**Kick-off: soft pneumatic rehabilitation glove, right hand**

Our home-therapy service builds and repairs its own equipment. Many of our stroke patients can't close or open the right hand unaided. We need a soft glove, driven by air, that exercises all five digits together and lets the patient practise holding a cup. We will build 50 a year.

**Fit and supply**
- Hand: glove size 8.
- The glove plugs into our existing control box, which stays off the hand. The box has a single air line, ending in plain tube of 4 mm outside diameter. It supplies 0.8 bar, vents, or sucks at 0.8 bar, with a flow of 4 l/min. Its relief valve opens at 1 bar.
- The line arrives along the forearm.

**What it must do**
- Curl the fingers from straight to 130° and the thumb from straight to 90°, at 60° a second, for ten full cycles a minute.
- Hold a cup of 70 mm diameter and 0.2 kg at 0.8 bar. The therapist, or the patient's other hand, can help to set up an exercise.
- Open a limp or relaxed hand fully, palm down.
- Let the hand relax by itself when the air is vented.

**Limits**
- At most 250 g on the arm.
- At most 20 mm above the back of any digit, so that the hand can reach into bags and cupboards.
- Everything that holds air in a digit must withstand 1.5 bar.
- No electrical parts on the hand; it will be used at kitchen tables.
- No hard lumps on the gripping side.
- A 20 N snag on the air line must not pull on the digits.
- Our technicians must be able to replace one digit's drive without scrapping the glove.

The designer's answer:

**One air line, two directions**

The box has one line, so all five digits share one pressure and the glove needs no valves. Each digit must close under pressure and open under suction. The cup weighs 0.2 × 9.81 = 1.96 N. Opening is the harder case: I estimate that a relaxed finger, held palm down, needs 0.034 N m to come straight, including the weight of whatever I put on it.

I put a soft bending actuator on the back of each digit, which leaves the palm free. A second row of chambers could do the opening. But one row with its base already stands 15.5 mm high, and another 11.5 mm would make 27 mm against the 20 mm allowed. So the same row has to pull as well as push.

A row of separate thin-walled chambers would close well, but under suction its free walls would only cave in. I therefore tie the middles of neighbouring walls together with a bridge across each slot, 11 mm wide and reaching 8.5 mm above the base. The row then works as a bellows. Suction draws the chambers together and straightens the digit.

There are ten chambers at 6 mm pitch, each 18 mm wide and 11.5 mm high. The walls that face the slots are 1.2 mm, because they must flex. Roof and sides are 1.6 mm. A woven sheet in the base, 2.25 mm below the chambers, can't stretch, so the actuator bends about it. The air space is 14.8 × 9.9 mm in section, centred 7.2 mm above the sheet. At 0.8 bar that gives 0.08 × 14.8 × 9.9 × 7.2 = 84 N mm, or 0.084 N m, as a first figure. With wall contact and the rubber's own stiffness I count on 0.085 N m half curled and 0.065 N m fully curled. The longest lever, from the root of a straight finger to the middle of its pad, is 60 + 11 = 71 mm, so the fingertip gets at least 0.9 N, less what the finger itself takes. Fully curled, the lever is only 31 mm, and the 0.1 N m that I expect at 1 bar gives some 3 N.

A straight casting would need all its travel in one direction, and venting would pull the hand toward straight. I cast the fingers to 65° and the thumb to 40°, near the middle of their ranges. Vented, the actuators draw the hand back toward a relaxed curve. The price is that suction must first undo the cast curve, which leaves an estimated 0.037 N m at straight.

**The back of a finger grows**

When a finger curls, its back gets longer and the sheet doesn't. The middle of a gloved finger lies 9.5 + 4 − 2.25 = 11.25 mm below the sheet. Over 65° that is 1.134 × 11.25 = 12.8 mm of slip each way. With both ends fixed, the sheet would hold the finger back and drag at its fastenings.

I fix the tip. A knitted pocket covers fingertip and nose, a band lies over it, and one stitch goes down through the solid nose, the sheet and the glove. The root slides. Its elastic tie passes round the actuator alone and under a 6 mm satin ribbon, which is sewn to the glove at both ends and allows 13 mm each way. A second tie near mid-length goes round the digit. It lies flat and 10 mm wide underneath, and its knot sits on the base's flank, away from the grip.

The little finger is short, so its actuator starts three chambers behind its web. All four fingers can then use the same pieces.

**The thumb and the cup**

At rest the thumb lies beside the index and curls past it. That won't hold a cup. An actuator for the thumb's base would add mass and tubing at the busiest place on the hand, and someone is there to set up the exercise. So the thumb is turned across the palm by hand, through 110°. The knit folds, and the thumb's tube bends and swivels in its fitting. Nothing else would keep the thumb there, and the knitted cuff alone would stretch, so a soft strap holds the turn. It is 16 mm wide and 370 mm long, is sewn to the cuff and lies round it in two turns while the thumb is free. For the cup it is unwound, led over the thumb's base, across the heel of the hand and round the wrist, some 250 mm in all, and pressed onto itself.

Grip then depends on friction. A bought work glove brings a nitrile-coated palm, and I add a black silicone pad under each fingertip. Finger, knit and ribbon take about 0.025 N m of each digit's torque. With friction of 0.8, I estimate that the hand holds 2.2 N at 0.8 bar and 3.2 N at 1 bar.

**Air on the back of the hand**

One supply and five digits need six ports. A push-in tee joined to a five-port branch gives exactly that, from stock, for 4 mm tube. The tee feeds the thumb and the branch feeds the fingers. Polyurethane tube of 4 × 2.5 mm runs throughout, and a straight union takes the box's line.

Tee and branch float on their tubes, because they must follow the sliding roots. A loop of 1 mm cord, rated 200 N, ties the tee to the cuff and takes a pull on the supply tube. It has to be slack enough for the roots to travel, so by itself it would let the first part of a tug reach the feed tubes. A neoprene strap round the forearm, 40 mm wide and separate from the glove, therefore holds the union: a loop of the same cord lies round the union's neck and is sewn to the strap. The supply tube has some 275 mm between its fittings. With the strap at most 200 mm behind the tee, 75 mm of that stays slack, of which the roots take 13 mm and a bending wrist some 30 mm.

The five rows of chambers hold 5 × 10 × 3.1 × 14.8 × 9.9 mm³, or 23 ml. Going from full suction to full pressure raises that by 1.6 bar and takes 36 ml of free air, plus what the chambers grow by and the tubes hold. The box gives 67 ml a second, or some 145 ml in the 130 / 60 = 2.2 s from straight to curled. Whether that is enough isn't shown yet: growth and tubes have to be worked out, and the box's flow measured near 0.8 bar, both ways.

**Casting 250 actuators a year**

Fifty gloves need 200 finger actuators and 50 for thumbs. Silicone of Shore A 28, cast in printed or milled moulds, suits that number. A steel injection tool would stand idle most of the year.

The chamber body is cast open underneath, on a core bar, between two side combs and under a lid. The cast curve helps here. A slot that is 0.5 mm wide on a straight finger is 1.1 mm at its floor and 2.1 mm at the roof as cast, so the comb blades can be that much thicker.

The base is cast round the sheet, which is laser-cut and held taut by 4 mm tails. Fresh silicone bonds body to base, with two ridges in grooves to place the body and key the seam. At 1.5 bar the air lifts each chamber with about 8 N on some 50 mm² of bond, or 0.16 MPa.

A bought nylon nipple joins root and tube. A second pour of silicone seals root, nipple and tube in one block. It cures at 60 °C at most, for the tube's sake.

**Assembly and service**

The thumb's strap and the ribbons go onto the glove first. Each actuator is finished and leak-tested with its tube, then laid on its digit. Pocket, pad and band follow, then the stitching and the two ties. Branch, tee, tether, supply tube, union and forearm strap come last.

To replace a drive, a technician unpicks the stitching, unties two knots, pushes one release sleeve and draws the nose out of its pocket. The tube is cast into its block, so a damaged feed tube means a new actuator. The ties are knotted afresh for each wearer.

**Against the brief**

- Size 8 hand, one 4 mm line: met.
- Curl of 130° and 90°: to be tested. That is 13° and 9° a chamber.
- 60° a second and ten cycles a minute: to be tested. At that speed a full finger cycle takes 2 × 130 / 60 = 4.3 s of the 6 s available.
- Cup of 70 mm and 0.2 kg: missed. The estimate is 2.2 N against 1.96 N, and only with the thumb turned across the palm. Help is promised only for the set-up, so the thumb's strap has to hold the turn from then on. Its hold against the thumb's push is to be tested. The thumb sets the limit. A margin of 12% is too thin for a cup that may hold hot tea: the thumb's chambers must grow wider and taller until the hand holds twice the weight, 3.9 N. Their width and height are still to be worked out, within the 20 mm allowed above the digit.
- Opening a relaxed hand: to be tested. 0.037 against 0.034 N m leaves little to spare, and a stiff or spastic hand won't open. If a relaxed finger stops short of straight, the actuators must be cast to a smaller curve, so that suction has less to undo.
- Relaxing when vented: to be tested. The cast curve brings the fingers back toward 65° and no further, and its pull fades as they near it.
- 250 g: about 190 g by estimate. Five actuators of 23 g, a glove of 30 g, an air line of 29 g and two straps of 13 g in all make 187 g. The larger thumb actuator and a sleeve over the slack tube come on top, and 60 g is left for what they add. To be weighed.
- 20 mm above a digit: 16.5 mm without pressure, with 1 mm of knit under the actuator. Swelling of the roofs is to be tested. Whatever remains is my reserve for taller chambers if the grip falls short, and the thumb already needs some of it.
- 1.5 bar: to be tested. I estimate that the walls stretch to 2.9 times their length, and the silicone tears at 8 times. The thumb's larger chambers will load walls and glued seam harder, so both must be worked out afresh for them.
- No electrical parts on the hand: met.
- Gripping side clear: met. It carries knit, rubber, flat tape and the pockets' seams. For the cup, the thumb's strap crosses the heel of the hand. It is 1 mm thick and lies flat there, without a buckle.
- 20 N snag: to be tested on the box's line, missed on the slack tube. A tug on the box's line ends at the forearm strap. Drawn to 5 N, the strap presses on the arm with 2π × 5 = 31 N, and with rubber's friction of 0.8 it would hold 25 N. The slack tube between strap and tee can catch by itself, and the first part of that pull reaches the digits until the tether is taut. What the tether and the cuff then keep off them is to be tested too. The slack must therefore go under a soft sleeve from strap to cuff, where nothing can hook it.
- Replaceable drive: met, with the feed tube lost along with the actuator.

I have yet to draw the stronger thumb actuator and the sleeve over the slack tube; the model below still lacks both. No patient gets this glove from me until they are in.

design.py (build123d, millimetres) builds the pieces and their assembly, and ends with product, the parts list, where each made piece names the folder of its shop programs. Its other words: bodies: what moves as one, the first standing still; joins: how the copies of a body hold; joints: a tree, each at 0 in the pose drawn; order: each copy with the way it comes from, and how far; show: about six seconds of the product at work; stands: false if it is held, hung or bolted down; slings: cloth or cord fast to two bodies; yearly: how many are made in a year; spec: the ratings, loads, sizes and flows of such a product; drives: what moves each axis; tools: tool points with their payload.

FILE: design.py
"""Soft pneumatic rehabilitation glove for the right hand: five slotted silicone actuators, tied to a knitted glove and fed by one air line."""
import functools
import math
from collections import namedtuple

from build123d import *


# ---- Actuator. X runs to the fingertip, Z away from the finger; heights count from the top of the base.
# All five are cast to the curve that they keep on the empty glove, of translucent silicone of Shore A 28 that stiffens as it stretches and tears at 700%
CHAMBERS = 10
PITCH = 6  # along the limiting sheet
SLOT = 0.5  # width with the actuator straight
SLOT_FLOOR = 3
# A bridge ties the middles of the walls across each slot, so that the chambers work as a bellows: suction draws them together and opens the digit.
BRIDGE_W, BRIDGE_H, BRIDGE_EDGE = 11, 8.5, 2
BODY_W = 18
BODY_H = 11.5
BODY_EDGE = 1
THIN_WALL = 1.2  # the walls that face the slots and flex round the bridge
THICK_WALL = 1.6  # roof and sides
CHAMBER_EDGE = 0.8  # radius in the chambers' corners
CHANNEL_W, CHANNEL_H = 3, 2.5  # joins all chambers through the bridges
TROUGH_W, TROUGH_H = 4, 0.5  # in the base, under the channel: it stays dry and takes the glue that is squeezed out
RIDGE_W, RIDGE_H, RIDGE_LEAN = 1.4, 1, 15  # under the side walls: they lead the body into grooves of the base and key the glued seam
GLUE_GAP = 0.15  # round the ridges
ROOT_L = 9  # spigot and base reach so far into the inlet block
ROOT_GAP = 0.5  # the block stands so far behind slot 0, and leaves room for the tie
SPIGOT_W, SPIGOT_H = 13, 9.5
INLET_L, INLET_W, INLET_H = 2.5, 5, 7.5  # the room that the nipple opens into
SEAT_L, SEAT_BORE = 4.5, 2.2  # the spigot's bore, which the nipple stretches
NOSE_L, NOSE_H, NOSE_R = 13, 7, 9.5  # solid end inside the fingertip pocket
RAMP_H = 10  # where the last chamber slopes down to the nose
BASE_W, BASE_T = 20, 4
GROOVE_R, GROOVE_PITCH = 1, 4.5
SHEET_W, SHEET_T, SHEET_DEPTH = 16, 0.5, 2  # strain-limiting cloth inside the base
SHEET_TAIL = 4  # stands out at both ends: the mould holds the sheet taut by its tails
REST_D, REST_GAUGE = 1.5, 10  # two dimples in each groove, left by the studs that carry the taut sheet round the mould's curve
NEUTRAL = SHEET_DEPTH + SHEET_T / 2  # the depth at which the actuator keeps its length
BLOCK_L, BLOCK_W, BLOCK_H, BLOCK_EDGE = 17, 19, 11.5, 1
INLET_Z = 5.3

# ---- Straight barbed connector for tube of 2.5 bore (3/32 in), inside the inlet block
FLANGE_D, FLANGE_T = 7, 2
STEM_D, STEM_L, NIPPLE_BORE = 2.6, 5.5, 1.7
HOSE_BARB_D, HOSE_BARB_L, HOSE_BARB_TIP = 3.3, 3, 2.1

# ---- Fastenings on the digit
TAPE_W, TAPE_T = 10, 0.5  # black elastic tape, as it lies flat under the digit
TIE_W, TIE_T, TIE_TOP = 3, 1, 11  # the same, gathered on the actuator's flanks and on edge in the slot
KNOT_D, KNOT_END, KNOT_Z = 3.6, 4, -2  # reef knots on the base's flank, clear of skin and grip; they are tied afresh for each wearer, with the digit straight
NEAR_KNOTS = ("thumb", "little")  # their root knots lie on the thumb's side; all others lie on the little finger's side
# The back of a digit grows as it curls and the sheet doesn't, so the root travels 13 each way. Its tie slides under a ribbon that is sewn to the glove at both ends.
GUIDE_W, GUIDE_T, GUIDE_HEM, GUIDE_PLAY, ROOT_TRAVEL = 6, 0.4, 3, 0.5, 13
GUIDE_TOP = TAPE_T + GUIDE_T - BASE_T
POCKET_FROM, POCKET_T = 4, 0.5
BAND_FROM, BAND_W, BAND_T = 5.5, 7.5, 0.5
BAND_DROP, BAND_FLAP = 6.5, 4  # it ends so far down the pocket's flanks and leaves the pulp free; on the thumb one end stands out
THREAD_W, THREAD_T, STITCH, STITCHES = 0.8, 0.4, 3.6, 5
TACK_W, TACK_HOLE = 6, 1.5  # between the legs of the stitch that goes down through nose, sheet and glove, and the cored holes that lead the needle
PAD_FROM, PAD_T, PAD_R = 4.5, 1.5, 3  # grip pad under the pulp, where the digit fills the pocket

# bend: degrees a chamber, at rest; stall: radius of the glove's digit; tip: end of the pocket past the last chamber;
# taper: the powers of its outline, (2, 0.5) for a dome; stall_end: where the stall's round end begins; pad: its length and width
Kind = namedtuple("Kind", "bend stall tip taper stall_end pad")
FINGER = Kind(6.5, 9.5, 25.5, (2, 0.5), 13, (13, 16))
THUMB = Kind(4, 12, 33, (1, 0.65), 9.5, (11.5, 20))

# at, heading, rise, roll: the middle of the actuator's base; tie: the slot of its middle tie;
# web: the slot at which the digit leaves the hand: the little finger is short, and its actuator is set back over its knuckle
# palm: where the digit's socket ends inside the hand, and its radius there
Digit = namedtuple("Digit", "kind at heading rise roll tie web palm")
DIGITS = {
    "thumb": Digit(THUMB, (-22, -59, 42.5), 185.5, -2, -23, 6, 0, ((44, -31, 10), 5)),
    "index": Digit(FINGER, (-50, -33.5, 49.5), 183.5, -18.5, -16, 5, 0, ((14, -12, 21), 8)),
    "middle": Digit(FINGER, (-59.5, -0.5, 55.5), 183, -15.5, 1, 5, 0, ((8, 3, 25), 8)),
    "ring": Digit(FINGER, (-66.5, 31.5, 48.5), 184, -12.5, 15.5, 4, 0, ((2, 24, 23), 7)),
    "little": Digit(FINGER, (-31.5, 61.5, 35.5), 181, 1.5, 33, 6, 3, ((26, 43, 13), 4)),
}
# On the empty glove the thumb lies beside the index. The wearer or the therapist turns it at its base until it faces the fingers; the knit folds, and its tube bends and swivels in the tee.
THUMB_BASE, THUMB_AXIS, OPPOSITION = (35, -47, 30), (-29, 27), 110  # a point on that axis, its heading and rise, and the angle

# ---- Glove. It is one piece of knit, drawn as hand, cuff and digits, and without its wrinkles
# A row: near edge, far edge, height of the back over them, depth of the palm under them.
CLOTH = 1
SOCKET_L = 7  # a digit runs on straight so far behind its knuckle
CUFF_END = ((86, -48, 9), (108, 35, 9), 7, 7)
WRIST = ((55, -43, 9), (72, 42, 9), 7.5, 7)
HAND = [
    WRIST,
    ((49, -44, 9), (64, 44, 9), 7.5, 6.5),
    ((42, -45, 9.5), (54, 47, 9.5), 8, 7),
    ((28, -47, 12), (35, 51, 11), 10, 7.5),
    ((14, -44, 17), (15, 51, 15), 13, 8),
    ((1, -38, 22), (-1, 51, 19), 15, 8),
    ((-10, -32, 27), (-15, 46, 25), 14, 7),
    ((-15, -28, 31), (-28, 40, 30), 11, 5),
    ((-16, -23, 33), (-37, 37, 33), 6, 2),
]
CUFF_RIBS, RIB_DEPTH = 16, 0.4
WRIST_SEAM = 0.8  # how far the seam between cuff and hand stands up, and the hem at the cuff's end
# A soft strap holds the thumb's turn for the cup. It is drawn stowed, in two turns round the cuff: their thickness, by which they lift the glove off the table, and the cuff's rows between which they lie
THUMB_STRAP_T, THUMB_STRAP_ROWS = 2, (14.5, 29.5)
# The rubber coat covers the palm, except the ball of the thumb, and the roots of the fingers. How high it reaches: (x, z) along the hand, and (y, z) across it
COAT_ALONG = [(48, 7), (31, 9), (14, 14), (0, 20), (-10, 28), (-20, 36), (-50, 40)]
COAT_ACROSS = [(-45, 24), (-30, 35), (0, 38), (28, 31), (50, 20), (70, 12)]
ZONE_L = 100  # past the hand on all sides
THUMB_BALL = [(-8, -70), (-8, -38), (8, -28), (40, -26), (47, -50), (47, -70)]  # seen from above: the knit that goes with the thumb when it turns at its base

# ---- Air line: polyurethane tube 4 x 2.5 in 4 mm push-in ports
TUBE_D, TUBE_BORE = 4, 2.5
TUBE_IN_BLOCK = BLOCK_L - ROOT_L - FLANGE_T
PORT_D, PORT_DEPTH, ORIFICE = 10, 13.5, 3
SLEEVE_D, SLEEVE_T, SLEEVE_TRAVEL = 10.2, 1.5, 0.7
COLLAR_T = 1
SHANK_D, BARB_D, BARB_L = 6, 6.8, 1.5  # inside of the ports
SEAT_D, COLLAR_L, GRIP_L, GRIP_T, GRIP_TEETH = 8, 4, 1.4, 0.2, 8
PRESS, BITE = 0.05, 0.08  # on the diameter: collar and grip ring in the body, and the ring's teeth in the tube
SEAL_CORD, SEAL_L = 2.62, 3.2  # O-ring and its groove
NECK_D = 7.5
TEE_ARM, TEE_NECK = 18.5, 5.5
EYE_D, EYE_HOLE, EYE_H, TEE_EYE = 5.4, 3.2, 9, 7.3
TEE_WEB, MANIFOLD_WEB, MANIFOLD_LUG, WEB_R = 2.5, 8, 3, 2  # thickness of the webs that carry the eyes, how far the manifold's stands out past them, and their corners
MANIFOLD_L, BRANCH_L, BRANCH_PITCH, MANIFOLD_EYE = 57, 16, 11, (18.5, 7)
UNION_L = 31
# A loop of black cord through the tee's rear eye and the cuff takes a pull on the supply tube. It is slack under the tee, so that the fittings follow the roots, and taut with the thumb straight.
CORD_D, TETHER_W, TETHER_DROP = 1, 10, 13  # its slack part: width, and depth from the tee's middle to under the knit
LINK_AT, LINK_HEADING, LINK_RISE = (57.5, -20, 26), 111, -3  # where tee and manifold meet
TEE_ROLL, MANIFOLD_ROLL = 3, 34
# A strap round the forearm holds the union, so that a tug on the box's line ends at the arm. It is drawn fastened and laid flat, level with the underside of the thumb's strap.
ARM_STRAP_L, ARM_STRAP_W, ARM_STRAP_H, ARM_STRAP_T = 120, 40, 5, 2
UNION_H = 5.3  # from the strap to the union's middle: the release sleeves stay free
UNION_AT, UNION_HEADING = (154.5, -48, UNION_H + ARM_STRAP_H), -86
SUPPLY_WAY = [(105, -25, 23.5), (135, -19, 20), (169, -15, 16), (198, -9, 11), (217, -1, 8), (219, 19, 6), (203, 28, 4.5), (187, 19, 4.5), (171, -1, 5), (159, -22, 6)]

UP = (Align.CENTER, Align.CENTER, Align.MIN)


def attitude(at, heading, rise=0, roll=0):
    return Pos(*at) * Rot(0, 0, heading) * Rot(0, -rise, 0) * Rot(roll, 0, 0)


def radius(kind):
    return PITCH / math.radians(kind.bend) + NEUTRAL


def station(kind, slot):
    """The frame on top of the base at that slot: 0 at the inlet block, CHAMBERS at the nose."""
    return Pos(0, 0, -radius(kind)) * Rot(0, (slot - CHAMBERS / 2) * kind.bend, 0) * Pos(0, 0, radius(kind))


def across(place, x=0):
    """The plane square to the actuator; its sketch has the width along X and the height along Y."""
    return Plane(place * Plane.YZ.offset(x).location)


def along(kind, section, before=0, after=0, first=0, last=CHAMBERS):
    """A section that follows the actuator from one slot to another, and runs on straight at both ends."""
    with BuildPart() as run:
        with BuildSketch(across(station(kind, first))):
            add(section)
        revolve(axis=Axis((0, 0, -radius(kind)), (0, 1, 0)), revolution_arc=(last - first) * kind.bend)
        for slot, length in ((first, -before), (last, after)):
            if length:
                with BuildSketch(across(station(kind, slot))):
                    add(section)
                extrude(amount=length)
    return run.part


def layer(width, low, high):
    with BuildSketch() as section:
        with Locations((0, (low + high) / 2)):
            Rectangle(width, high - low)
    return section.sketch


def bridge():
    with BuildSketch() as section:
        add(layer(BRIDGE_W, SLOT_FLOOR / 2, BRIDGE_H))
        fillet(section.vertices().group_by(Axis.Y)[-1], BRIDGE_EDGE)
    return section.sketch


def ridges(gap=0.0):
    with BuildSketch() as section:
        with GridLocations(BODY_W - THICK_WALL, 0, 2, 1):
            Trapezoid(RIDGE_W + 2 * gap, RIDGE_H + gap, 90 - RIDGE_LEAN, rotation=180, align=(Align.CENTER, Align.MIN))
    return section.sketch


def flank(kind):
    """Where the cloth runs straight from the stall up to the nose: the heights of their centres, and its lean in degrees."""
    top, bottom = NOSE_H - NOSE_R, -BASE_T - kind.stall
    return top, bottom, math.degrees(math.asin((kind.stall - NOSE_R) / (top - bottom)))


def girth(kind, grow=0.0, shrink=1.0):
    """The outline round nose and fingertip, which pocket and band follow."""
    top, bottom, lean = flank(kind)
    middle = (NOSE_H - BASE_T) / 2 - kind.stall
    with BuildSketch() as outline:
        with BuildLine():
            upper = CenterArc((0, middle + (top - middle) * shrink), (NOSE_R + grow) * shrink, lean, 180 - 2 * lean)
            lower = CenterArc((0, middle + (bottom - middle) * shrink), (kind.stall + grow) * shrink, 180 - lean, 180 + 2 * lean)
            Line(upper @ 1, lower @ 0)
            Line(lower @ 1, upper @ 0)
        make_face()
    return outline.sketch


def nose_part(kind, width, low, high, start=0):
    """That layer of the round-topped nose."""
    with BuildPart() as nose:
        with BuildSketch(across(station(kind, CHAMBERS), start)):
            with Locations((0, NOSE_H - 2 * NOSE_R)):
                SlotOverall(4 * NOSE_R, 2 * NOSE_R, rotation=90)
            add(layer(width, low, high), mode=Mode.INTERSECT)
        extrude(amount=NOSE_L - start)
    return nose.part


def needle_holes(kind):
    with BuildPart() as holes:
        with Locations(station(kind, CHAMBERS) * Pos(BAND_FROM + BAND_W / 2, 0, 0)):
            with GridLocations(0, TACK_W, 1, 2):
                Cylinder(TACK_HOLE / 2, 2 * BODY_H)
    return holes.part


def chamber_places(kind):
    return [station(kind, k + 0.5) for k in range(CHAMBERS)]


@functools.cache
def chamber_skin(kind):
    """The outside of the chamber body: a floor with two ridges, a row of blocks with bridges between them, the nose and the spigot."""
    with BuildPart() as block:
        with Locations((0, 0, SLOT_FLOOR / 2)):
            Box(PITCH - SLOT, BODY_W, BODY_H - SLOT_FLOOR / 2, align=UP)
        fillet(block.edges().filter_by(Axis.X).group_by(Axis.Z)[-1], BODY_EDGE)
    root = -SLOT / 2 - THIN_WALL  # of the ramp, inside the last chamber's wall
    with BuildPart() as skin:
        add(along(kind, layer(BODY_W, 0, SLOT_FLOOR), before=ROOT_GAP))
        add(along(kind, bridge(), before=ROOT_GAP, last=CHAMBERS - 0.5))
        add(along(kind, ridges()))
        with Locations(*chamber_places(kind)):
            add(block.part)
        add(nose_part(kind, BODY_W, 0, NOSE_H + 1))
        with BuildSketch(Plane(station(kind, CHAMBERS) * Plane.XZ.location)):
            Polygon((root, SLOT_FLOOR / 2), (POCKET_FROM, SLOT_FLOOR / 2), (POCKET_FROM, SLOT_FLOOR), (0, RAMP_H), (root, RAMP_H), align=None)
        extrude(amount=BODY_W / 2, both=True)
        with Locations(station(kind, 0) * Pos(-ROOT_L, 0, 0)):
            Box(ROOT_L - ROOT_GAP, SPIGOT_W, SPIGOT_H, align=(Align.MIN, Align.CENTER, Align.MIN))
    return skin.part


@functools.cache
def air_room(kind):
    """The chambers, the room at the inlet and the channel that joins them; they reach 1 under the body."""
    with BuildPart() as chamber:
        with Locations((0, 0, -1)):
            Box(PITCH - SLOT - 2 * THIN_WALL, BODY_W - 2 * THICK_WALL, BODY_H - THICK_WALL + 1, align=UP)
        fillet(chamber.edges() - chamber.edges().group_by(Axis.Z)[0], CHAMBER_EDGE)
    with BuildPart() as room:
        add(along(kind, layer(CHANNEL_W, -1, CHANNEL_H), before=ROOT_L - SEAT_L, last=CHAMBERS - 0.5))
        with Locations(*chamber_places(kind)):
            add(chamber.part)
        with Locations(station(kind, 0) * Pos(SEAT_L - ROOT_L, 0, -1)):
            Box(INLET_L, INLET_W, INLET_H + 1, align=(Align.MIN, Align.CENTER, Align.MIN))
    return room.part


def inlet_plane(x):
    """Square to the tube and centred on it, so far from slot 0."""
    return Plane.YZ.offset(x).shift_origin((x, 0, INLET_Z))


def nipple_seat(kind):
    with BuildPart() as seat:
        with Locations(station(kind, 0) * inlet_plane(-ROOT_L).location):
            Cylinder(SEAT_BORE / 2, SEAT_L, align=UP)
    return seat.part


def make_chamber_body(kind):
    """Open underneath."""
    with BuildPart() as body:
        add(chamber_skin(kind))
        add(air_room(kind), mode=Mode.SUBTRACT)
        add(needle_holes(kind), mode=Mode.SUBTRACT)
        add(nipple_seat(kind), mode=Mode.SUBTRACT)
    return body.part


@functools.cache
def make_limiting_sheet(kind):
    with BuildPart() as sheet:
        add(along(kind, layer(SHEET_W, -SHEET_DEPTH - SHEET_T, -SHEET_DEPTH), ROOT_L + SHEET_TAIL, NOSE_L + SHEET_TAIL))
    return sheet.part


def make_base(kind):
    """Cast round the limiting sheet. Above: grooves for the body's ridges, and the trough. Below: cross grooves that let it bend, and a track that straddles the guide ribbon."""
    step = GROOVE_PITCH / PITCH
    grooves = [station(kind, 0) * Pos(-GROOVE_PITCH, 0, 0), *[station(kind, (k + 0.75) * step) for k in range(int(CHAMBERS / step))]]
    with BuildPart() as base:
        add(along(kind, layer(BASE_W, -BASE_T, 0), before=ROOT_L))
        add(nose_part(kind, BASE_W, -BASE_T, 0))
        with Locations(*[place * Pos(0, 0, -BASE_T) for place in grooves]):
            Cylinder(GROOVE_R, 2 * BASE_W, rotation=(90, 0, 0), mode=Mode.SUBTRACT)
            with GridLocations(0, REST_GAUGE, 1, 2):
                Cylinder(REST_D / 2, BASE_T - NEUTRAL, align=UP, mode=Mode.SUBTRACT)
        add(along(kind, ridges(GLUE_GAP), before=GLUE_GAP, after=GLUE_GAP), mode=Mode.SUBTRACT)
        add(along(kind, layer(TROUGH_W, -TROUGH_H, 0), before=ROOT_L - SEAT_L, last=CHAMBERS - 0.5), mode=Mode.SUBTRACT)
        add(along(kind, layer(GUIDE_W + 2 * GUIDE_PLAY, -2 * BASE_T, GUIDE_TOP), before=BLOCK_L, last=CHAMBERS / 2), mode=Mode.SUBTRACT)
        add(needle_holes(kind), mode=Mode.SUBTRACT)
        add(make_limiting_sheet(kind), mode=Mode.SUBTRACT)
    return base.part


def make_nipple():
    """Its origin is slot 0. One barb sits in the spigot, the other in the tube, and the inlet block is poured round the flange."""
    end = FLANGE_T / 2 + STEM_L
    half = [(FLANGE_T / 2, FLANGE_D / 2), (FLANGE_T / 2, STEM_D / 2), (end - HOSE_BARB_L, STEM_D / 2), (end - HOSE_BARB_L, HOSE_BARB_D / 2), (end, HOSE_BARB_TIP / 2), (end, NIPPLE_BORE / 2)]
    middle = Vector(-ROOT_L - FLANGE_T / 2, 0, INLET_Z)
    with BuildPart() as nipple:
        with BuildSketch(Plane(middle)):
            Polygon(*half, *[(-x, r) for x, r in half[::-1]], align=None)
        revolve(axis=Axis(middle, (1, 0, 0)))
    return nipple.part


def make_inlet_block():
    """A second pour, round the actuator's root with nipple and tube in place, down to the sheet's tail. Its origin is slot 0."""
    with BuildPart() as block:
        with Locations((-ROOT_GAP, 0, -SHEET_DEPTH)):
            Box(BLOCK_L - ROOT_GAP, BLOCK_W, BLOCK_H + SHEET_DEPTH, align=(Align.MAX, Align.CENTER, Align.MIN))
        fillet(block.faces().sort_by(Axis.Z)[-1].edges() + block.edges().filter_by(Axis.Z).group_by(Axis.X)[0], BLOCK_EDGE)
        Box(2 * ROOT_L, 2 * BLOCK_W, BASE_T, align=(Align.CENTER, Align.CENTER, Align.MAX), mode=Mode.SUBTRACT)
        Box(2 * ROOT_L, SPIGOT_W, SPIGOT_H, align=UP, mode=Mode.SUBTRACT)
        for d, x, length in ((TUBE_D, -BLOCK_L, TUBE_IN_BLOCK), (FLANGE_D, -ROOT_L - FLANGE_T, FLANGE_T)):
            with Locations(inlet_plane(x)):
                Cylinder(d / 2, length, align=UP, mode=Mode.SUBTRACT)
    return block.part


def dome(kind, grow):
    """The pocket's closed end, as sections that shrink toward the tip."""
    length = kind.tip + grow - NOSE_L
    steps = [math.sin(math.radians(a)) for a in (0, 12, 24, 36, 48, 60, 72, 82)]
    return [across(Location(), NOSE_L + u * length) * girth(kind, grow, (1 - u ** kind.taper[0]) ** kind.taper[1]) for u in steps]


@functools.cache
def pocket_skin(kind, grow):
    with BuildPart() as skin:
        loft(dome(kind, grow))
        with BuildSketch(across(Location(), POCKET_FROM)):
            add(girth(kind, grow))
        extrude(amount=NOSE_L - POCKET_FROM)
    return skin.part


def make_tip_pocket(kind):
    """A cloth cap over the fingertip and the actuator's nose. Its origin is the last slot."""
    with BuildPart() as pocket:
        add(pocket_skin(kind, POCKET_T))
        add(pocket_skin(kind, 0), mode=Mode.SUBTRACT)
    return pocket.part


def pad_outline(kind):
    """The grip pad seen from below, as a prism up to the middle of the pocket."""
    length, width = kind.pad
    with BuildPart() as prism:
        with BuildSketch(Plane.XY.offset((NOSE_H - BASE_T) / 2 - kind.stall)):
            with Locations((PAD_FROM + length / 2, 0)):
                RectangleRounded(length, width, PAD_R)
        extrude(amount=-2 * kind.stall)
    return prism.part


def make_grip_pad(kind):
    """Black silicone, cast onto the pocket's underside and into its knit. Its origin is the last slot."""
    with BuildPart() as pad:
        add(pocket_skin(kind, POCKET_T + PAD_T))
        add(pad_outline(kind), mode=Mode.INTERSECT)
        add(pocket_skin(kind, POCKET_T), mode=Mode.SUBTRACT)
    return pad.part


def band_way(kind):
    """The band's middle line: where it starts, its first direction, and its steps: a length, or a radius and an angle."""
    top, _, lean = flank(kind)
    over = NOSE_R + POCKET_T + BAND_T / 2
    start, toward, steps = Vector(over, -BAND_DROP), Vector(0, 1), [BAND_DROP, (over, 180 - 2 * lean), BAND_DROP]
    if kind == THUMB:
        fold = 1.5 * BAND_T
        start, toward, steps = start + Vector(fold + BAND_FLAP, -fold), Vector(-1, 0), [BAND_FLAP, (fold, -90), *steps]
    start, toward = start.rotate(Axis.Z, lean) + Vector(0, top), toward.rotate(Axis.Z, lean)
    return (start.X, start.Y), (toward.X, toward.Y), steps


def make_tip_band(kind):
    """White tape over the nose, sewn to the pocket down both flanks. Its origin is the last slot."""
    at, toward, steps = band_way(kind)
    with BuildPart() as band:
        with BuildSketch(across(Location(), BAND_FROM)):
            with BuildLine():
                for step in steps:
                    edge = JernArc(at, toward, *step) if isinstance(step, tuple) else PolarLine(at, step, direction=toward)
                    at, toward = edge @ 1, edge % 1
            trace(line_width=BAND_T)
        extrude(amount=BAND_W)
    return band.part


def make_stitching(kind):
    """One black thread in running stitch through band and pocket. One stitch goes on down through the solid nose, the limiting sheet and the glove, and anchors the actuator on the fingertip."""
    shown, hidden = NOSE_R + POCKET_T + BAND_T + THREAD_T / 2, NOSE_R - THREAD_T / 2
    step = STITCH / shown
    way = [((2 * k + 1 - STITCHES + u) * step, r) for k in range(STITCHES) for u, r in ((-0.6, hidden), (-0.5, shown), (-0.17, shown), (0.17, shown), (0.5, shown), (0.6, hidden))]
    top, bottom, _ = flank(kind)
    high, low = [z + math.sqrt(r ** 2 - (TACK_W / 2) ** 2) for z, r in ((top, hidden - THREAD_T), (bottom, kind.stall - CLOTH))]
    with BuildPart() as thread:
        with BuildSketch(across(Location(), BAND_FROM + (BAND_W - THREAD_W) / 2)):
            add(layer(TACK_W + THREAD_T, low - THREAD_T, high))
            add(layer(TACK_W - THREAD_T, low, high), mode=Mode.SUBTRACT)
            sides = [[((r + t) * math.sin(a), (r + t) * math.cos(a) + top) for a, r in way] for t in (-THREAD_T / 2, THREAD_T / 2)]
            Polygon(*sides[0], *sides[1][::-1], align=None)
        extrude(amount=THREAD_W)
    return thread.part


def both_sides(half):
    return [*half, *[(-u, v) for u, v in half[::-1]]]


def tie_saddle():
    """The top of a tie: over the bridge in a slot, down both flanks of the actuator, with its knot on one of them. It ends at the base's underside."""
    inside = [(BRIDGE_W / 2, BRIDGE_H), (BODY_W / 2, BRIDGE_H - SLOT_FLOOR), (BODY_W / 2, SLOT_FLOOR), (BASE_W / 2, 0), (BASE_W / 2, -BASE_T)]
    outside = [(BODY_W / 2 - TIE_T, TIE_TOP), (BODY_W / 2 + TIE_T, TIE_TOP - 2 * TIE_T), *[(y + TIE_T, z) for y, z in inside[2:]]]
    with BuildPart() as saddle:
        with BuildSketch(Plane.YZ):
            Polygon(*both_sides(outside[::-1]), align=None)
            Polygon(*both_sides(inside[::-1]), align=None, mode=Mode.SUBTRACT)
        extrude(amount=TIE_W / 2, both=True)
        with BuildSketch(Plane.XZ):
            Polygon(*both_sides([(TIE_W / 2, -BASE_T), (TIE_W / 2, SLOT_FLOOR), (TIE_T / 2, TIE_TOP)]), align=None)
        extrude(amount=BASE_W, both=True, mode=Mode.INTERSECT)
        with Locations(*[(way * (TIE_T + TIE_W) / 2, 0, -SHEET_DEPTH) for way in (-1, 1)]):
            Box(TIE_W, BLOCK_W, 2 * BODY_H, align=UP, mode=Mode.SUBTRACT)
        knot = Pos(0, -(BASE_W + KNOT_D) / 2 - TIE_T / 4, KNOT_Z) * Rot(120, 0, 0)
        with Locations(knot):
            Sphere(KNOT_D / 2)
        with Locations(knot * Rot(0, 25, 0), knot * Rot(0, -25, 0)):
            Box(TIE_T, 2 * TIE_T, KNOT_END, align=UP)
    return saddle.part


def make_tie(kind):
    """The middle tie, which draws the digit after the actuator: it spreads to the tape's full width round the digit. Its origin is its slot."""
    centre = -BASE_T - kind.stall
    with BuildPart() as tie:
        with BuildSketch(Plane.YZ):
            for flank_t, tape_t, mode in ((TIE_T, TAPE_T, Mode.ADD), (0, 0, Mode.SUBTRACT)):
                r = kind.stall + tape_t
                with BuildLine():
                    Polyline(*both_sides([(r, centre), (BASE_W / 2 + flank_t, -BASE_T)]))
                    ThreePointArc((r, centre), (0, centre - r), (-r, centre))
                make_face(mode=mode)
        extrude(amount=TAPE_W / 2, both=True)
        with BuildSketch(Plane.XZ):
            Polygon(*both_sides([(TAPE_W / 2, 3 * centre), (TAPE_W / 2, centre), (TIE_W / 2, -BASE_T)]), align=None)
        extrude(amount=BASE_W, both=True, mode=Mode.INTERSECT)
        add(tie_saddle())
    return tie.part


def make_root_tie():
    """It goes round the actuator alone, and under the guide ribbon, along which it slides. Its origin is slot 0."""
    track = GUIDE_W / 2 + GUIDE_PLAY
    upper = [(BASE_W / 2 + TIE_T, -BASE_T), (track, -BASE_T), (GUIDE_W / 2, TAPE_T - BASE_T)]
    lower = [(y, z - TAPE_T) for y, z in [upper[0], (track - TAPE_T / 2, -BASE_T), (GUIDE_W / 2 - TAPE_T / 2, TAPE_T - BASE_T)]]
    with BuildPart() as tie:
        with BuildSketch(Plane.YZ):
            Polygon(*both_sides(upper), *both_sides(lower)[::-1], align=None)
        extrude(amount=TIE_W / 2, both=True)
        add(tie_saddle())
    return tie.part


def make_guide(kind):
    """Smooth ribbon along the glove's back under the actuator's root, with both ends turned under and sewn down."""
    reach = ROOT_TRAVEL + TIE_W / 2 + GUIDE_HEM
    hem = layer(GUIDE_W, -BASE_T, GUIDE_TOP)
    with BuildPart() as guide:
        add(along(kind, layer(GUIDE_W, GUIDE_TOP - GUIDE_T, GUIDE_TOP), before=reach, last=reach / PITCH))
        add(along(kind, hem, first=(reach - GUIDE_HEM) / PITCH, last=reach / PITCH))
        with BuildSketch(across(station(kind, 0), -reach)):
            add(hem)
        extrude(amount=GUIDE_HEM)
    return guide.part


def make_stall(kind, first=0):
    """The glove's digit, from that slot to its round end."""
    with BuildSketch() as ring:
        with Locations((0, -BASE_T - kind.stall)):
            Circle(kind.stall)
            Circle(kind.stall - CLOTH, mode=Mode.SUBTRACT)
    with BuildPart() as stall:
        add(along(kind, ring.sketch, first=first))
        end = Plane(station(kind, CHAMBERS) * Pos(0, 0, -BASE_T - kind.stall))
        with BuildSketch(end):
            for r, mode in ((kind.stall, Mode.ADD), (kind.stall - CLOTH, Mode.SUBTRACT)):
                SlotCenterPoint((0, 0), (kind.stall_end, 0), 2 * r, mode=mode)
            Rectangle(kind.tip, kind.tip, align=(Align.MIN, Align.MIN), mode=Mode.INTERSECT)
        revolve(axis=Axis(end.origin, end.x_dir))
    return stall.part


def digit_place(name, slot=CHAMBERS / 2):
    d = DIGITS[name]
    return attitude(d.at, d.heading, d.rise, d.roll) * station(d.kind, slot)


def girdle(row, less=0.0, shift=0.0):
    """The section of hand or cuff at a row, less so much all round."""
    near, far, back, palm = Vector(row[0]), Vector(row[1]), row[2] - less, row[3] - less
    way, half = (far - near).normalized(), (far - near).length / 2 - less
    middle = (near + far) / 2 + Vector(shift, 0, 0)
    points = []
    for k in range(24):
        c, s = math.cos(k * math.pi / 12), math.sin(k * math.pi / 12)
        points.append(middle + way * half * c + Vector(0, 0, s * ((back + palm) / 2 + s * (back - palm) / 2)))
    return Face(Wire([Edge.make_spline(points, periodic=True, parameters=list(range(25)))]))


def hand_skin(less):
    """Back and palm, with a socket for each digit."""
    with BuildPart() as skin:
        loft([*[girdle(row, less) for row in HAND[:-1]], girdle(HAND[-1], less, less)])
        for name, d in DIGITS.items():
            knuckle = across(digit_place(name, 0) * Pos(0, 0, -BASE_T - d.kind.stall))
            rings = [(knuckle.offset(-x), d.kind.stall) for x in (0, SOCKET_L / 2, SOCKET_L)]
            for plane, r in [*rings, (Plane(d.palm[0], knuckle.x_dir, knuckle.z_dir), d.palm[1])]:
                with BuildSketch(plane):
                    Circle(r - less)
            loft()
            if d.web:
                with BuildSketch(knuckle):
                    Circle(d.kind.stall - less)
                revolve(axis=Axis.Y.located(digit_place(name) * Pos(0, 0, -radius(d.kind))), revolution_arc=d.web * d.kind.bend)
    return skin.part


@functools.cache
def hand_shell():
    with BuildPart() as shell:
        add(hand_skin(0))
        add(hand_skin(CLOTH), mode=Mode.SUBTRACT)
    return shell.part


def coat_zone():
    with BuildPart() as zone:
        for plane, edge, mode in ((Plane.XZ, COAT_ALONG, Mode.ADD), (Plane.YZ, COAT_ACROSS, Mode.INTERSECT)):
            with BuildSketch(plane):
                Polygon(*edge, (edge[-1][0], -CLOTH), (edge[0][0], -CLOTH), align=None)
            extrude(amount=ZONE_L, both=True, mode=mode)
        add(ball_zone(), mode=Mode.SUBTRACT)
    return zone.part


def ball_zone():
    with BuildPart() as zone:
        with BuildSketch():
            Polygon(*THUMB_BALL, align=None)
        extrude(amount=ZONE_L, both=True)
    return zone.part


def make_glove_hand():
    with BuildPart() as hand:
        add(hand_shell())
        add(coat_zone(), mode=Mode.SUBTRACT)
        add(ball_zone(), mode=Mode.SUBTRACT)
    return hand.part


def make_glove_part(zone):
    """The coated palm, or the ball of the thumb."""
    with BuildPart() as part:
        add(hand_shell())
        add(zone, mode=Mode.INTERSECT)
    return part.part


def cuff_row(k, seam=0):
    t = k / (2 * CUFF_RIBS)
    near, far = [Vector(a) + (Vector(b) - Vector(a)) * t for a, b in zip(WRIST[:2], CUFF_END[:2])]
    back, palm = [a + (b - a) * t for a, b in zip(WRIST[2:], CUFF_END[2:])]
    return near, far, back + seam, palm


def make_glove_cuff():
    with BuildPart() as cuff:
        loft([girdle(cuff_row(k, WRIST_SEAM)) if k in (1, 2, 2 * CUFF_RIBS - 1, 2 * CUFF_RIBS) else girdle(cuff_row(k), RIB_DEPTH * (k % 2)) for k in range(2 * CUFF_RIBS + 1)], ruled=True)
        loft([girdle(WRIST, CLOTH), girdle(CUFF_END, CLOTH)], mode=Mode.SUBTRACT)
    return cuff.part


def make_thumb_strap():
    """Both turns as one ring on the cuff's ribs."""
    with BuildPart() as strap:
        for less, mode in ((-THUMB_STRAP_T, Mode.ADD), (0, Mode.SUBTRACT)):
            loft([girdle(cuff_row(k), less) for k in THUMB_STRAP_ROWS], ruled=True, mode=mode)
    return strap.part


# ---- Push-in fittings. A port's origin is its mouth, and Z points into it.
COLLAR_AT = SLEEVE_T + SLEEVE_TRAVEL
BARREL_AT = COLLAR_AT + COLLAR_T
GRIP_AT = COLLAR_AT + COLLAR_L
SEAL_AT = GRIP_AT + GRIP_L + GRIP_T


def port(at, inward):
    return Plane(at, z_dir=inward).location


TEE_PORTS = [port((0, TEE_ARM, 0), (0, -1, 0)), port((0, -TEE_ARM, 0), (0, 1, 0)), port((TEE_ARM, 0, 0), (-1, 0, 0))]
MANIFOLD_PORTS = [port((-MANIFOLD_L / 2, 0, 0), (1, 0, 0)), *[port((k * BRANCH_PITCH, BRANCH_L, 0), (0, -1, 0)) for k in (-1, 0, 1)], port((MANIFOLD_L / 2, 0, 0), (-1, 0, 0))]
UNION_PORTS = [port((0, 0, 0), (1, 0, 0)), port((UNION_L, 0, 0), (-1, 0, 0))]
TEE = attitude(LINK_AT, LINK_HEADING, LINK_RISE, TEE_ROLL) * Pos(-TEE_ARM, 0, 0)
MANIFOLD = attitude(LINK_AT, LINK_HEADING, LINK_RISE, MANIFOLD_ROLL) * Pos(MANIFOLD_L / 2, 0, 0)
UNION = attitude(UNION_AT, UNION_HEADING)


def fitting_body(ports, lengths, barrels, eyes=(), web=None):
    """A barrel and a neck from each port to where the bores meet, with mounting eyes. web: length, width, height and place of what ties the eyes to the barrels."""
    with BuildPart() as barrel_and_neck:
        for place, length, barrel in zip(ports, lengths, barrels):
            with Locations(place * Pos(0, 0, BARREL_AT)):
                Cylinder(PORT_D / 2, barrel - BARREL_AT, align=UP)
                Cylinder(NECK_D / 2, length - BARREL_AT, align=UP)
        if web:
            with BuildSketch():
                with Locations(web[3]):
                    RectangleRounded(*web[:2], WEB_R)
            extrude(amount=web[2] / 2, both=True)
        for x, y in eyes:
            with Locations((x, y, 0)):
                Cylinder(EYE_D / 2, EYE_H)
                Cylinder(EYE_HOLE / 2, 2 * EYE_H, mode=Mode.SUBTRACT)
        for place, length in zip(ports, lengths):
            with Locations(place):
                for d, depth in ((SEAT_D, SEAL_AT + SEAL_L), (TUBE_D + 0.1, PORT_DEPTH), (ORIFICE, length)):
                    Cylinder(d / 2, depth, align=UP, mode=Mode.SUBTRACT)
    return barrel_and_neck.part


def make_tee_body():
    return fitting_body(TEE_PORTS, [TEE_ARM] * 3, [TEE_ARM - TEE_NECK] * 3, [(TEE_EYE, TEE_EYE), (TEE_EYE, -TEE_EYE)], (TEE_EYE, 2 * TEE_EYE, TEE_WEB, (TEE_EYE / 2, 0)))


def make_manifold_body():
    lengths = [MANIFOLD_L / 2, *[BRANCH_L] * 3, MANIFOLD_L / 2]
    x, y = MANIFOLD_EYE
    return fitting_body(MANIFOLD_PORTS, lengths, lengths, [(x, y), (-x, y)], (2 * (x + MANIFOLD_LUG), y + MANIFOLD_LUG, MANIFOLD_WEB, (0, (y + MANIFOLD_LUG) / 2)))


def make_union_body():
    return fitting_body(UNION_PORTS, [UNION_L / 2] * 2, [TEE_ARM - TEE_NECK] * 2)


def make_forearm_strap():
    """It lies under the union and across it. Its origin is the union's first mouth."""
    with BuildPart() as strap:
        with BuildSketch(Plane.YZ.offset((UNION_L - ARM_STRAP_W) / 2)):
            with Locations((0, -UNION_H - ARM_STRAP_H / 2)):
                SlotOverall(ARM_STRAP_L, ARM_STRAP_H)
                SlotOverall(ARM_STRAP_L - 2 * ARM_STRAP_T, ARM_STRAP_H - 2 * ARM_STRAP_T, mode=Mode.SUBTRACT)
        extrude(amount=ARM_STRAP_W)
    return strap.part


def make_union_tie():
    """A loop of cord round the union's neck, between the barrels, and sewn down on the forearm strap. Its origin is the union's first mouth."""
    with BuildPart() as tie:
        with BuildSketch(Plane.YZ.offset((UNION_L - CORD_D) / 2)):
            for grow, mode in ((CORD_D, Mode.ADD), (0, Mode.SUBTRACT)):
                r, low = NECK_D / 2 + grow, CORD_D - grow - UNION_H
                with BuildLine():
                    Polyline((r, 0), (r, low), (-r, low), (-r, 0))
                    ThreePointArc((-r, 0), (0, r), (r, 0))
                make_face(mode=mode)
        extrude(amount=CORD_D)
    return tie.part


def turned(*steps, bore):
    """A ring from steps of (diameter, from, to) along Z."""
    with BuildPart() as ring:
        for d, start, end in steps:
            with Locations((0, 0, start)):
                Cylinder(d / 2, end - start, align=UP)
        Cylinder(bore / 2, 2 * PORT_DEPTH, mode=Mode.SUBTRACT)
    return ring.part


def make_release_sleeve():
    with BuildPart() as sleeve:
        add(turned((SLEEVE_D, 0, SLEEVE_T), (SHANK_D, 0, GRIP_AT), (BARB_D, GRIP_AT - BARB_L, GRIP_AT - SLEEVE_TRAVEL), bore=TUBE_D + 0.1))
        fillet(sleeve.faces().sort_by(Axis.Z)[0].edges(), SLEEVE_T / 3)
    return sleeve.part


def make_collar():
    with BuildPart() as collar:
        add(turned((PORT_D, COLLAR_AT, BARREL_AT), (SEAT_D + PRESS, COLLAR_AT, GRIP_AT), bore=SHANK_D + 0.1))
        with Locations((0, 0, GRIP_AT - BARB_L)):
            Cylinder(BARB_D / 2 + 0.1, BARB_L, align=UP, mode=Mode.SUBTRACT)
    return collar.part


def make_grip_ring():
    with BuildPart() as ring:
        with BuildSketch(Plane.XZ):
            edge = [((SEAT_D + PRESS) / 2, GRIP_AT), (SHANK_D / 2, GRIP_AT), ((TUBE_D - BITE) / 2, GRIP_AT + GRIP_L)]
            Polygon(*edge, *[(r, z + GRIP_T) for r, z in edge[::-1]], align=None)
        revolve(axis=Axis.Z)
        with PolarLocations(TUBE_D / 2, GRIP_TEETH):
            Box(SHANK_D - TUBE_D - 0.4, 0.4, 2 * PORT_DEPTH, mode=Mode.SUBTRACT)
    return ring.part


def make_seal():
    with BuildPart() as seal:
        with Locations((0, 0, SEAL_AT + SEAL_L / 2)):
            Torus((SEAT_D + TUBE_D) / 4, SEAL_CORD / 2)
    return seal.part


def inlet(name):
    """The mouth of a digit's inlet block, as a port."""
    return digit_place(name, 0) * port((-BLOCK_L, 0, INLET_Z), (1, 0, 0))


def hose(start, start_depth, end, end_depth, through=()):
    """A tube that sits so deep in the two ports, and runs between them through the given points."""
    a, b = Plane(start), Plane(end)
    with BuildPart() as tube:
        with BuildLine() as way:
            Line(a.origin + a.z_dir * start_depth, a.origin)
            Spline(a.origin, *through, b.origin, tangents=(-a.z_dir, b.z_dir), tangent_scalars=(1, 1))
            Line(b.origin, b.origin + b.z_dir * end_depth)
        with BuildSketch(a.offset(start_depth)):
            Circle(TUBE_D / 2)
            Circle(TUBE_BORE / 2, mode=Mode.SUBTRACT)
        sweep(path=way.wire())
    return tube.part


FEEDS = {"thumb": TEE * TEE_PORTS[0], **{name: MANIFOLD * place for name, place in zip(list(DIGITS)[1:], MANIFOLD_PORTS[1:])}}


def make_feed_tube(name):
    """Its end is stretched over the nipple's barb."""
    with BuildPart() as tube:
        add(hose(inlet(name), TUBE_IN_BLOCK, FEEDS[name], PORT_DEPTH))
        add(digit_place(name, 0) * make_nipple(), mode=Mode.SUBTRACT)
    return tube.part


def make_tether():
    """Its origin is the middle of the eye, and X points away from the tee."""
    inner, outer = (EYE_HOLE - CORD_D) / 2, (EYE_D + CORD_D) / 2
    middle, top, waist = (inner + outer) / 2, (EYE_H + CORD_D) / 2, -EYE_H / 2 - CORD_D
    belly = (waist - TETHER_DROP) / 2
    with BuildPart() as tether:
        with BuildSketch(Plane.XZ):
            with BuildLine():
                half = [((outer - inner) / 2, top), ((outer - inner) / 2, waist), (TETHER_W / 2, belly + CORD_D), (TETHER_W / 2, belly - CORD_D), (TETHER_W / 4, -TETHER_DROP)]
                FilletPolyline(*[(middle + u, z) for u, z in both_sides(half)], radius=0.7 * CORD_D, close=True)
            trace(line_width=CORD_D)
        extrude(amount=CORD_D / 2, both=True)
    return tether.part


def make_supply_tube():
    return hose(TEE * TEE_PORTS[1], PORT_DEPTH, UNION * UNION_PORTS[0], PORT_DEPTH, SUPPLY_WAY)


def make_link_tube():
    with BuildPart() as tube:  # wholly inside the butted ports of tee and manifold
        Cylinder(TUBE_D / 2, 2 * PORT_DEPTH, rotation=(0, 90, 0))
        Cylinder(TUBE_BORE / 2, 2 * PORT_DEPTH, rotation=(0, 90, 0), mode=Mode.SUBTRACT)
    return tube.part

FINGERS = list(DIGITS)[1:]

if __name__ == "__main__":
    body, base, sheet, stall, pocket, band, thread, tie, pad, guide = [{kind: make(kind) for kind in (THUMB, FINGER)} for make in (
        make_chamber_body, make_base, make_limiting_sheet, make_stall, make_tip_pocket, make_tip_band, make_stitching, make_tie, make_grip_pad, make_guide)]
    block, nipple, root_tie = make_inlet_block(), make_nipple(), make_root_tie()
    sleeve, collar, grip, seal = make_release_sleeve(), make_collar(), make_grip_ring(), make_seal()
    assembly = Compound(children=[
        make_glove_hand(),  # Glove hand-1
        make_glove_part(coat_zone()),  # Glove palm-1
        make_glove_part(ball_zone()),  # Glove thumb ball-1
        make_glove_cuff(),  # Glove cuff-1
        make_thumb_strap(),  # Thumb strap-1
        digit_place("thumb") * stall[THUMB],  # Glove thumb-1
        *[digit_place(n) * stall[FINGER] for n in FINGERS[:-1]],  # Glove finger
        digit_place("little") * make_stall(FINGER, DIGITS["little"].web),  # Glove little finger-1
        digit_place("thumb") * guide[THUMB],  # Thumb guide ribbon-1
        *[digit_place(n) * guide[FINGER] for n in FINGERS],  # Finger guide ribbon
        digit_place("thumb") * body[THUMB],  # Thumb chamber body-1
        *[digit_place(n) * body[FINGER] for n in FINGERS],  # Finger chamber body
        digit_place("thumb") * base[THUMB],  # Thumb base-1
        *[digit_place(n) * base[FINGER] for n in FINGERS],  # Finger base
        digit_place("thumb") * sheet[THUMB],  # Thumb limiting sheet-1
        *[digit_place(n) * sheet[FINGER] for n in FINGERS],  # Finger limiting sheet
        *[digit_place(n, 0) * block for n in DIGITS],  # Inlet block
        *[digit_place(n, 0) * nipple for n in DIGITS],  # Inlet nipple
        digit_place("thumb", CHAMBERS) * pocket[THUMB],  # Thumb tip pocket-1
        *[digit_place(n, CHAMBERS) * pocket[FINGER] for n in FINGERS],  # Finger tip pocket
        digit_place("thumb", CHAMBERS) * pad[THUMB],  # Thumb grip pad-1
        *[digit_place(n, CHAMBERS) * pad[FINGER] for n in FINGERS],  # Finger grip pad
        digit_place("thumb", CHAMBERS) * band[THUMB],  # Thumb tip band-1
        *[digit_place(n, CHAMBERS) * band[FINGER] for n in FINGERS],  # Finger tip band
        digit_place("thumb", CHAMBERS) * thread[THUMB],  # Thumb stitching-1
        *[digit_place(n, CHAMBERS) * thread[FINGER] for n in FINGERS],  # Finger stitching
        *[digit_place(n, 0) * Rot(0, 0, 180 * (n in NEAR_KNOTS)) * root_tie for n in DIGITS],  # Root tie
        digit_place("thumb", DIGITS["thumb"].tie) * tie[THUMB],  # Thumb tie-1
        *[digit_place(n, DIGITS[n].tie) * tie[FINGER] for n in FINGERS],  # Finger tie
        make_feed_tube("thumb"),  # Thumb tube-1
        make_feed_tube("index"),  # Index tube-1
        make_feed_tube("middle"),  # Middle tube-1
        make_feed_tube("ring"),  # Ring tube-1
        make_feed_tube("little"),  # Little tube-1
        make_supply_tube(),  # Supply tube-1
        attitude(LINK_AT, LINK_HEADING, LINK_RISE) * make_link_tube(),  # Link tube-1
        TEE * make_tee_body(),  # Tee body-1
        TEE * Pos(TEE_EYE, -TEE_EYE) * Rot(0, 0, -45) * make_tether(),  # Tether-1
        *[TEE * p * sleeve for p in TEE_PORTS],  # Tee release sleeve
        *[TEE * p * collar for p in TEE_PORTS],  # Tee collar
        *[TEE * p * grip for p in TEE_PORTS],  # Tee grip ring
        *[TEE * p * seal for p in TEE_PORTS],  # Tee seal
        MANIFOLD * make_manifold_body(),  # Manifold body-1
        *[MANIFOLD * p * sleeve for p in MANIFOLD_PORTS],  # Manifold release sleeve
        *[MANIFOLD * p * collar for p in MANIFOLD_PORTS],  # Manifold collar
        *[MANIFOLD * p * grip for p in MANIFOLD_PORTS],  # Manifold grip ring
        *[MANIFOLD * p * seal for p in MANIFOLD_PORTS],  # Manifold seal
        UNION * make_union_body(),  # Union body-1
        *[UNION * p * sleeve for p in UNION_PORTS],  # Union release sleeve
        *[UNION * p * collar for p in UNION_PORTS],  # Union collar
        *[UNION * p * grip for p in UNION_PORTS],  # Union grip ring
        *[UNION * p * seal for p in UNION_PORTS],  # Union seal
        UNION * make_forearm_strap(),  # Forearm strap-1
        UNION * make_union_tie(),  # Union tie-1
    ])

# ---- Ratings
BAR, PROOF_BAR = 0.8, 1.5  # working pressure, and what the actuators must hold; at the latter the walls stretch to 2.9 times their length, of 8 that they bear
RATED, PEAK = 0.065, 0.1  # N m that one fully curled actuator closes with, at the working pressure and at the relief valve's 1 bar; half curled it gives 0.085 at the working pressure
# Suction of 0.8 bar opens it with 0.037 N m when straight, beyond undoing its cast curve; a relaxed finger, palm down, takes 0.034 with all weights. The channel stays open by 1
SPEED = 60  # degrees of curl a second
CURL = {THUMB: 90, FINGER: 130}  # degrees from straight; no stop but the wearer's hand ends it
PIVOT = 4.5
# Finger, knit and guide take 0.025 N m of the closing torque. With the rest, the opposed thumb, the fingers and the coated palm hold 2.2 N on a cup of 70 mm (3.2 N at 1 bar), at rubber's friction of 0.8.
PAYLOAD = 0.2  # kg, that cup
CUP_CURL = {"thumb": 46, "index": 66, "middle": 92, "ring": 106, "little": 76}  # degrees from straight, at which each pad meets it

GLOVE = {"bought": "knitted work glove with nitrile-coated palm, right hand, size 8", "material": "fabric", "finish": "black fabric"}
SILICONE = {"material": "silicone", "finish": "#e3ddb6 rubber"}
TAPE = {"bought": "black elastic tape, 10 mm", "material": "fabric", "finish": "black fabric"}
TUBE = {"bought": "polyurethane air tube 4 x 2.5, 8 bar", "material": "TPU", "tube": TUBE_D}
FITTINGS = {"Tee": ("push-in tee, 4 mm tube, 10 bar", TEE_PORTS), "Manifold": ("push-in five-port branch, 4 mm tube, 10 bar", MANIFOLD_PORTS), "Union": ("push-in straight union, 4 mm tube, 10 bar", UNION_PORTS)}
PORT_PARTS = {"release sleeve": ("acetal (POM)", "#2a44b0 plastic"), "collar": ("zinc", "nickel"), "grip ring": ("stainless spring steel 301", "stainless steel"), "seal": ("rubber NBR", "black rubber")}

pieces = {
    "Glove hand": {**GLOVE, "grams": 6},
    "Glove palm": {**GLOVE, "material": "rubber NBR", "finish": "black rubber"},
    "Glove thumb ball": {**GLOVE, "grams": 1.5},
    "Glove cuff": {**GLOVE, "grams": 3},
    "Glove thumb": {**GLOVE, "grams": 3.5},
    "Glove finger": {**GLOVE, "grams": 2.5},
    "Glove little finger": {**GLOVE, "grams": 2},
    "Root tie": TAPE,
    **{n: {"bought": "black braided polyester cord, 1 mm, 200 N", "material": "fabric", "finish": "black fabric", "flexible": True} for n in ("Tether", "Union tie")},
    "Thumb strap": {"bought": "soft black loop strap with hook end, 16 mm, 370 mm long", "material": "fabric", "finish": "black fabric"},
    "Forearm strap": {"bought": "soft black neoprene strap with hook end, 40 mm", "material": "fabric", "finish": "black fabric"},
    "Inlet block": {"folder": "inlet_block", "material": "silicone", "finish": "#dcddc4 rubber"},
    "Inlet nipple": {"bought": "straight barbed connector, 3/32 in, 8 bar", "material": "PA6", "finish": "white plastic"},
    **{f"{n} tube": {**TUBE, "finish": "#ff5a3c plastic"} for n in ("Thumb", "Supply")},
    **{f"{n} tube": {**TUBE, "finish": "#1450b4 plastic"} for n in ("Index", "Middle", "Ring", "Little", "Link")},
}
for k in ("Thumb", "Finger"):
    pieces |= {
        f"{k} chamber body": {"folder": f"{k.lower()}_chamber_body", **SILICONE},
        f"{k} base": {"folder": f"{k.lower()}_base", **SILICONE},
        f"{k} limiting sheet": {"folder": f"{k.lower()}_limiting_sheet", "material": "fabric", "finish": "#e3ddb6 fabric", "flexible": True},
        f"{k} tip pocket": {"folder": f"{k.lower()}_tip_pocket", "material": "fabric", "finish": "black fabric"},
        f"{k} tip band": {"folder": f"{k.lower()}_tip_band", "material": "fabric", "finish": "white fabric"},
        f"{k} grip pad": {"folder": f"{k.lower()}_grip_pad", "material": "silicone", "finish": "black rubber"},
        f"{k} stitching": {"bought": "polyester sewing thread, Tex 70", "material": "fabric", "finish": "black fabric", "flexible": True},
        f"{k} tie": TAPE,
        f"{k} guide ribbon": {"bought": "black polyester satin ribbon, 6 mm", "material": "fabric", "finish": "black fabric"},
    }
for k, (name, _) in FITTINGS.items():
    pieces[f"{k} body"] = {"bought": name, "material": "PBT-GF30", "finish": "black plastic"}
    pieces |= {f"{k} {part}": {"bought": name, "material": material, "finish": finish} for part, (material, finish) in PORT_PARTS.items()}


def point(place, x=0, y=0, z=0):
    return [round(v, 3) for v in (place * Pos(x, y, z)).position]


def heading(place, x=0, y=0, z=0):
    return [round(v, 4) for v in (place * Pos(x, y, z)).position - place.position]


def fitting(k):
    return [f"{k} body-1", *[f"{k} {part}-{n + 1}" for part in PORT_PARTS for n in range(len(FITTINGS[k][1]))]]


def curl(name, degrees):
    """A digit's two hinges, when it is curled so far from straight."""
    d = DIGITS[name]
    share = (3 - 2 * d.tie / CHAMBERS) * (d.tie / CHAMBERS) ** 2  # of the tip's angle, at the middle tie
    angle = degrees - CHAMBERS * d.kind.bend
    return {name: round(angle * share, 1), f"{name} tip": round(angle, 1)}


def pose(degrees, opposition):
    return {"thumb base": opposition, **{joint: angle for name, d in DIGITS.items() for joint, angle in curl(name, degrees(name, d.kind)).items()}}


STALLS = {"thumb": "Glove thumb-1", **{name: f"Glove finger-{n + 1}" for n, name in enumerate(FINGERS[:-1])}, "little": "Glove little finger-1"}
BALL = "Glove thumb ball-1"
bodies = {"hand": ["Glove hand-1"], "thumb root": [BALL, "Thumb guide ribbon-1", "Root tie-1", "Inlet block-1", "Inlet nipple-1", "Thumb tube-1"]}
joins, drives, tools, flows, loads = [], [], [], [], []
joints = [{"name": "thumb base", "type": "hinge", "on": "hand", "moves": "thumb root", "at": THUMB_BASE, "axis": heading(attitude(THUMB_BASE, *THUMB_AXIS), x=1),
           "range": [0, OPPOSITION], "holds_by": "hand", "lifted": True}]
slings = [[soft, "hand", "thumb root"] for soft in (BALL, "Thumb tube-1")]
order = [{"put": ["Glove hand-1", "Glove palm-1", BALL, "Glove cuff-1", *STALLS.values()]}, {"put": ["Thumb strap-1"], "in_place": "tied"}]
for i, (name, d) in enumerate(DIGITS.items()):
    k, n, carrier, knuckle = ("Finger", i, "hand", "Glove hand-1") if i else ("Thumb", 1, "thumb root", BALL)
    chambers, sole, cloth, cap, tape, seam, grip_pad, middle_tie, ribbon = [f"{k} {part}-{n}" for part in (
        "chamber body", "base", "limiting sheet", "tip pocket", "tip band", "stitching", "grip pad", "tie", "guide ribbon")]
    digit, feed = STALLS[name], f"{name.title()} tube-1"
    inlet_block, inlet_nipple, runner = f"Inlet block-{i + 1}", f"Inlet nipple-{i + 1}", f"Root tie-{i + 1}"
    root, pivot, nose = digit_place(name, 0), digit_place(name, PIVOT), digit_place(name, CHAMBERS)
    bodies[name] = [chambers, sole, cloth, digit, middle_tie]
    bodies[f"{name} tip"] = [cap, tape, seam, grip_pad]
    # The glue is fresh silicone, rolled 0.2 thick onto the body's underside.
    joins += [[sole, cloth, "overmould"], [chambers, sole, "glue"], [inlet_nipple, chambers, "press"], [inlet_nipple, feed, "press"],
              *[[inlet_block, insert, "overmould"] for insert in (chambers, sole, cloth, inlet_nipple, feed)],
              [grip_pad, cap, "overmould"], [cap, digit, "sew"], [tape, cap, "sew"], [seam, tape, "sew"], [seam, cloth, "sew"], [seam, digit, "sew"],
              [ribbon, knuckle, "sew"], [ribbon, digit, "sew"], [runner, chambers, "tie"], [runner, ribbon, "tie"], [middle_tie, chambers, "tie"], [middle_tie, digit, "tie"]]
    straight, closed = curl(name, 0), curl(name, CURL[d.kind])
    hinge = {"type": "hinge", "on": carrier, "at": point(pivot, z=-NEUTRAL), "axis": heading(pivot, y=1), "flexes": cloth, "lifted": True}
    joints += [{"name": name, "moves": name, "range": [straight[name], closed[name]], **hinge},
               {"name": f"{name} tip", "moves": f"{name} tip", "range": [straight[f"{name} tip"], closed[f"{name} tip"]], "holds_by": "load", **hinge}]
    slings += [[soft, carrier, f"{name} tip"] for soft in (chambers, sole, digit)]
    drives += [{"joint": name, "by": [inlet_block, cloth], "rated": RATED, "peak": PEAK, "speed": SPEED}]
    loads += [{"in": chambers, "bar": PROOF_BAR}]
    tools += [{"on": digit, "at": point(nose, d.kind.stall_end, 0, -BASE_T - 2 * d.kind.stall), "payload_kg": PAYLOAD / len(DIGITS)}]
    flows += [{"of": "air", "bar": BAR, "in": point(UNION * UNION_PORTS[1], z=PORT_DEPTH), "out": point(digit_place(name, CHAMBERS - 0.5), z=BODY_H / 2), "bore": NIPPLE_BORE}]
    order += [{"put": [ribbon], "from": heading(root, z=1), "travel": 10},
              {"group": f"{name} actuator", "steps": [{"put": [cloth]}, {"put": [sole], "in_place": "poured"},
                                                      {"put": [chambers], "from": heading(pivot, z=1), "travel": 30},
                                                      {"put": [inlet_nipple], "from": heading(root, x=-1), "travel": 15},
                                                      {"put": [feed], "from": heading(root, x=-1), "travel": 15},
                                                      {"put": [inlet_block], "from": heading(root, x=-1), "travel": 20}]},
              {"put": [f"@{name} actuator"], "from": heading(pivot, z=1), "travel": 40},
              {"group": f"{name} pocket", "steps": [{"put": [cap]}, {"put": [grip_pad], "in_place": "poured"}, {"put": [tape], "from": heading(nose, z=1), "travel": 20}]},
              {"put": [f"@{name} pocket"], "from": heading(nose, x=1), "travel": 30},
              {"put": [seam], "in_place": "threaded"},
              {"put": [runner, middle_tie], "in_place": "tied"}]
joins += [["Tether-1", "Tee body-1", "tie"], ["Tether-1", "Glove cuff-1", "sew"], ["Thumb strap-1", "Glove cuff-1", "sew"],
          ["Union tie-1", "Union body-1", "tie"], ["Union tie-1", "Forearm strap-1", "sew"]]
joins += [[f"{tube} tube-1", f"{k} grip ring-{n}", "press"] for tube, k, n in (
    ("Thumb", "Tee", 1), ("Supply", "Tee", 2), ("Link", "Tee", 3), ("Link", "Manifold", 1), ("Index", "Manifold", 2),
    ("Middle", "Manifold", 3), ("Ring", "Manifold", 4), ("Little", "Manifold", 5), ("Supply", "Union", 1))]
joins += [[f"{k} body-1", f"{k} {part}-{n + 1}", "press"] for k, (_, ports) in FITTINGS.items() for n in range(len(ports)) for part in ("collar", "grip ring")]
order += [{"put": fitting("Manifold"), "from": heading(MANIFOLD, y=-1), "travel": PORT_DEPTH},
          {"put": ["Link tube-1"], "from": heading(MANIFOLD, x=-1), "travel": 20},
          {"put": fitting("Tee"), "from": heading(TEE, x=-1), "travel": 20},
          {"put": ["Tether-1"], "in_place": "tied"},
          {"put": ["Supply tube-1"], "from": heading(TEE, y=-1), "travel": 20},
          {"put": fitting("Union"), "from": heading(UNION, x=1), "travel": 20},
          {"put": ["Forearm strap-1"], "from": heading(UNION, z=-1), "travel": 20},
          {"put": ["Union tie-1"], "in_place": "tied"}]

# Supply: air, 4 l/min, at 0.8 bar to close the hand; vented, the actuators spring back to a relaxed hand's curve, and -0.8 bar opens it; pump, valves, relief valve and stop button are in a control box of their own, which plugs into the union
# The air goes from the union through the supply tube to the tee, and on to the thumb and through the manifold to the four fingers. The glove carries no wire, sensor or board.
product = {
    "name": "Soft pneumatic rehabilitation glove",
    "yearly": 50,
    "pieces": pieces,
    "bodies": bodies,
    "joins": joins,
    "joints": joints,
    "slings": slings,
    "drives": drives,
    "tools": tools,
    "order": order,
    "show": [{"move": pose(lambda name, kind: 0.9 * CURL[kind], 0), "seconds": 1},
             {"move": pose(lambda name, kind: 0.1 * CURL[kind], 0), "seconds": 2},
             {"move": {"thumb base": OPPOSITION}, "seconds": 1},
             {"move": pose(lambda name, kind: CUP_CURL[name], OPPOSITION), "seconds": 1.7},
             {"move": pose(lambda name, kind: CHAMBERS * kind.bend, 0), "seconds": 1}],
    "stands": False,
    "spec": {"grams": 190, "flows": flows, "loads": loads},
}
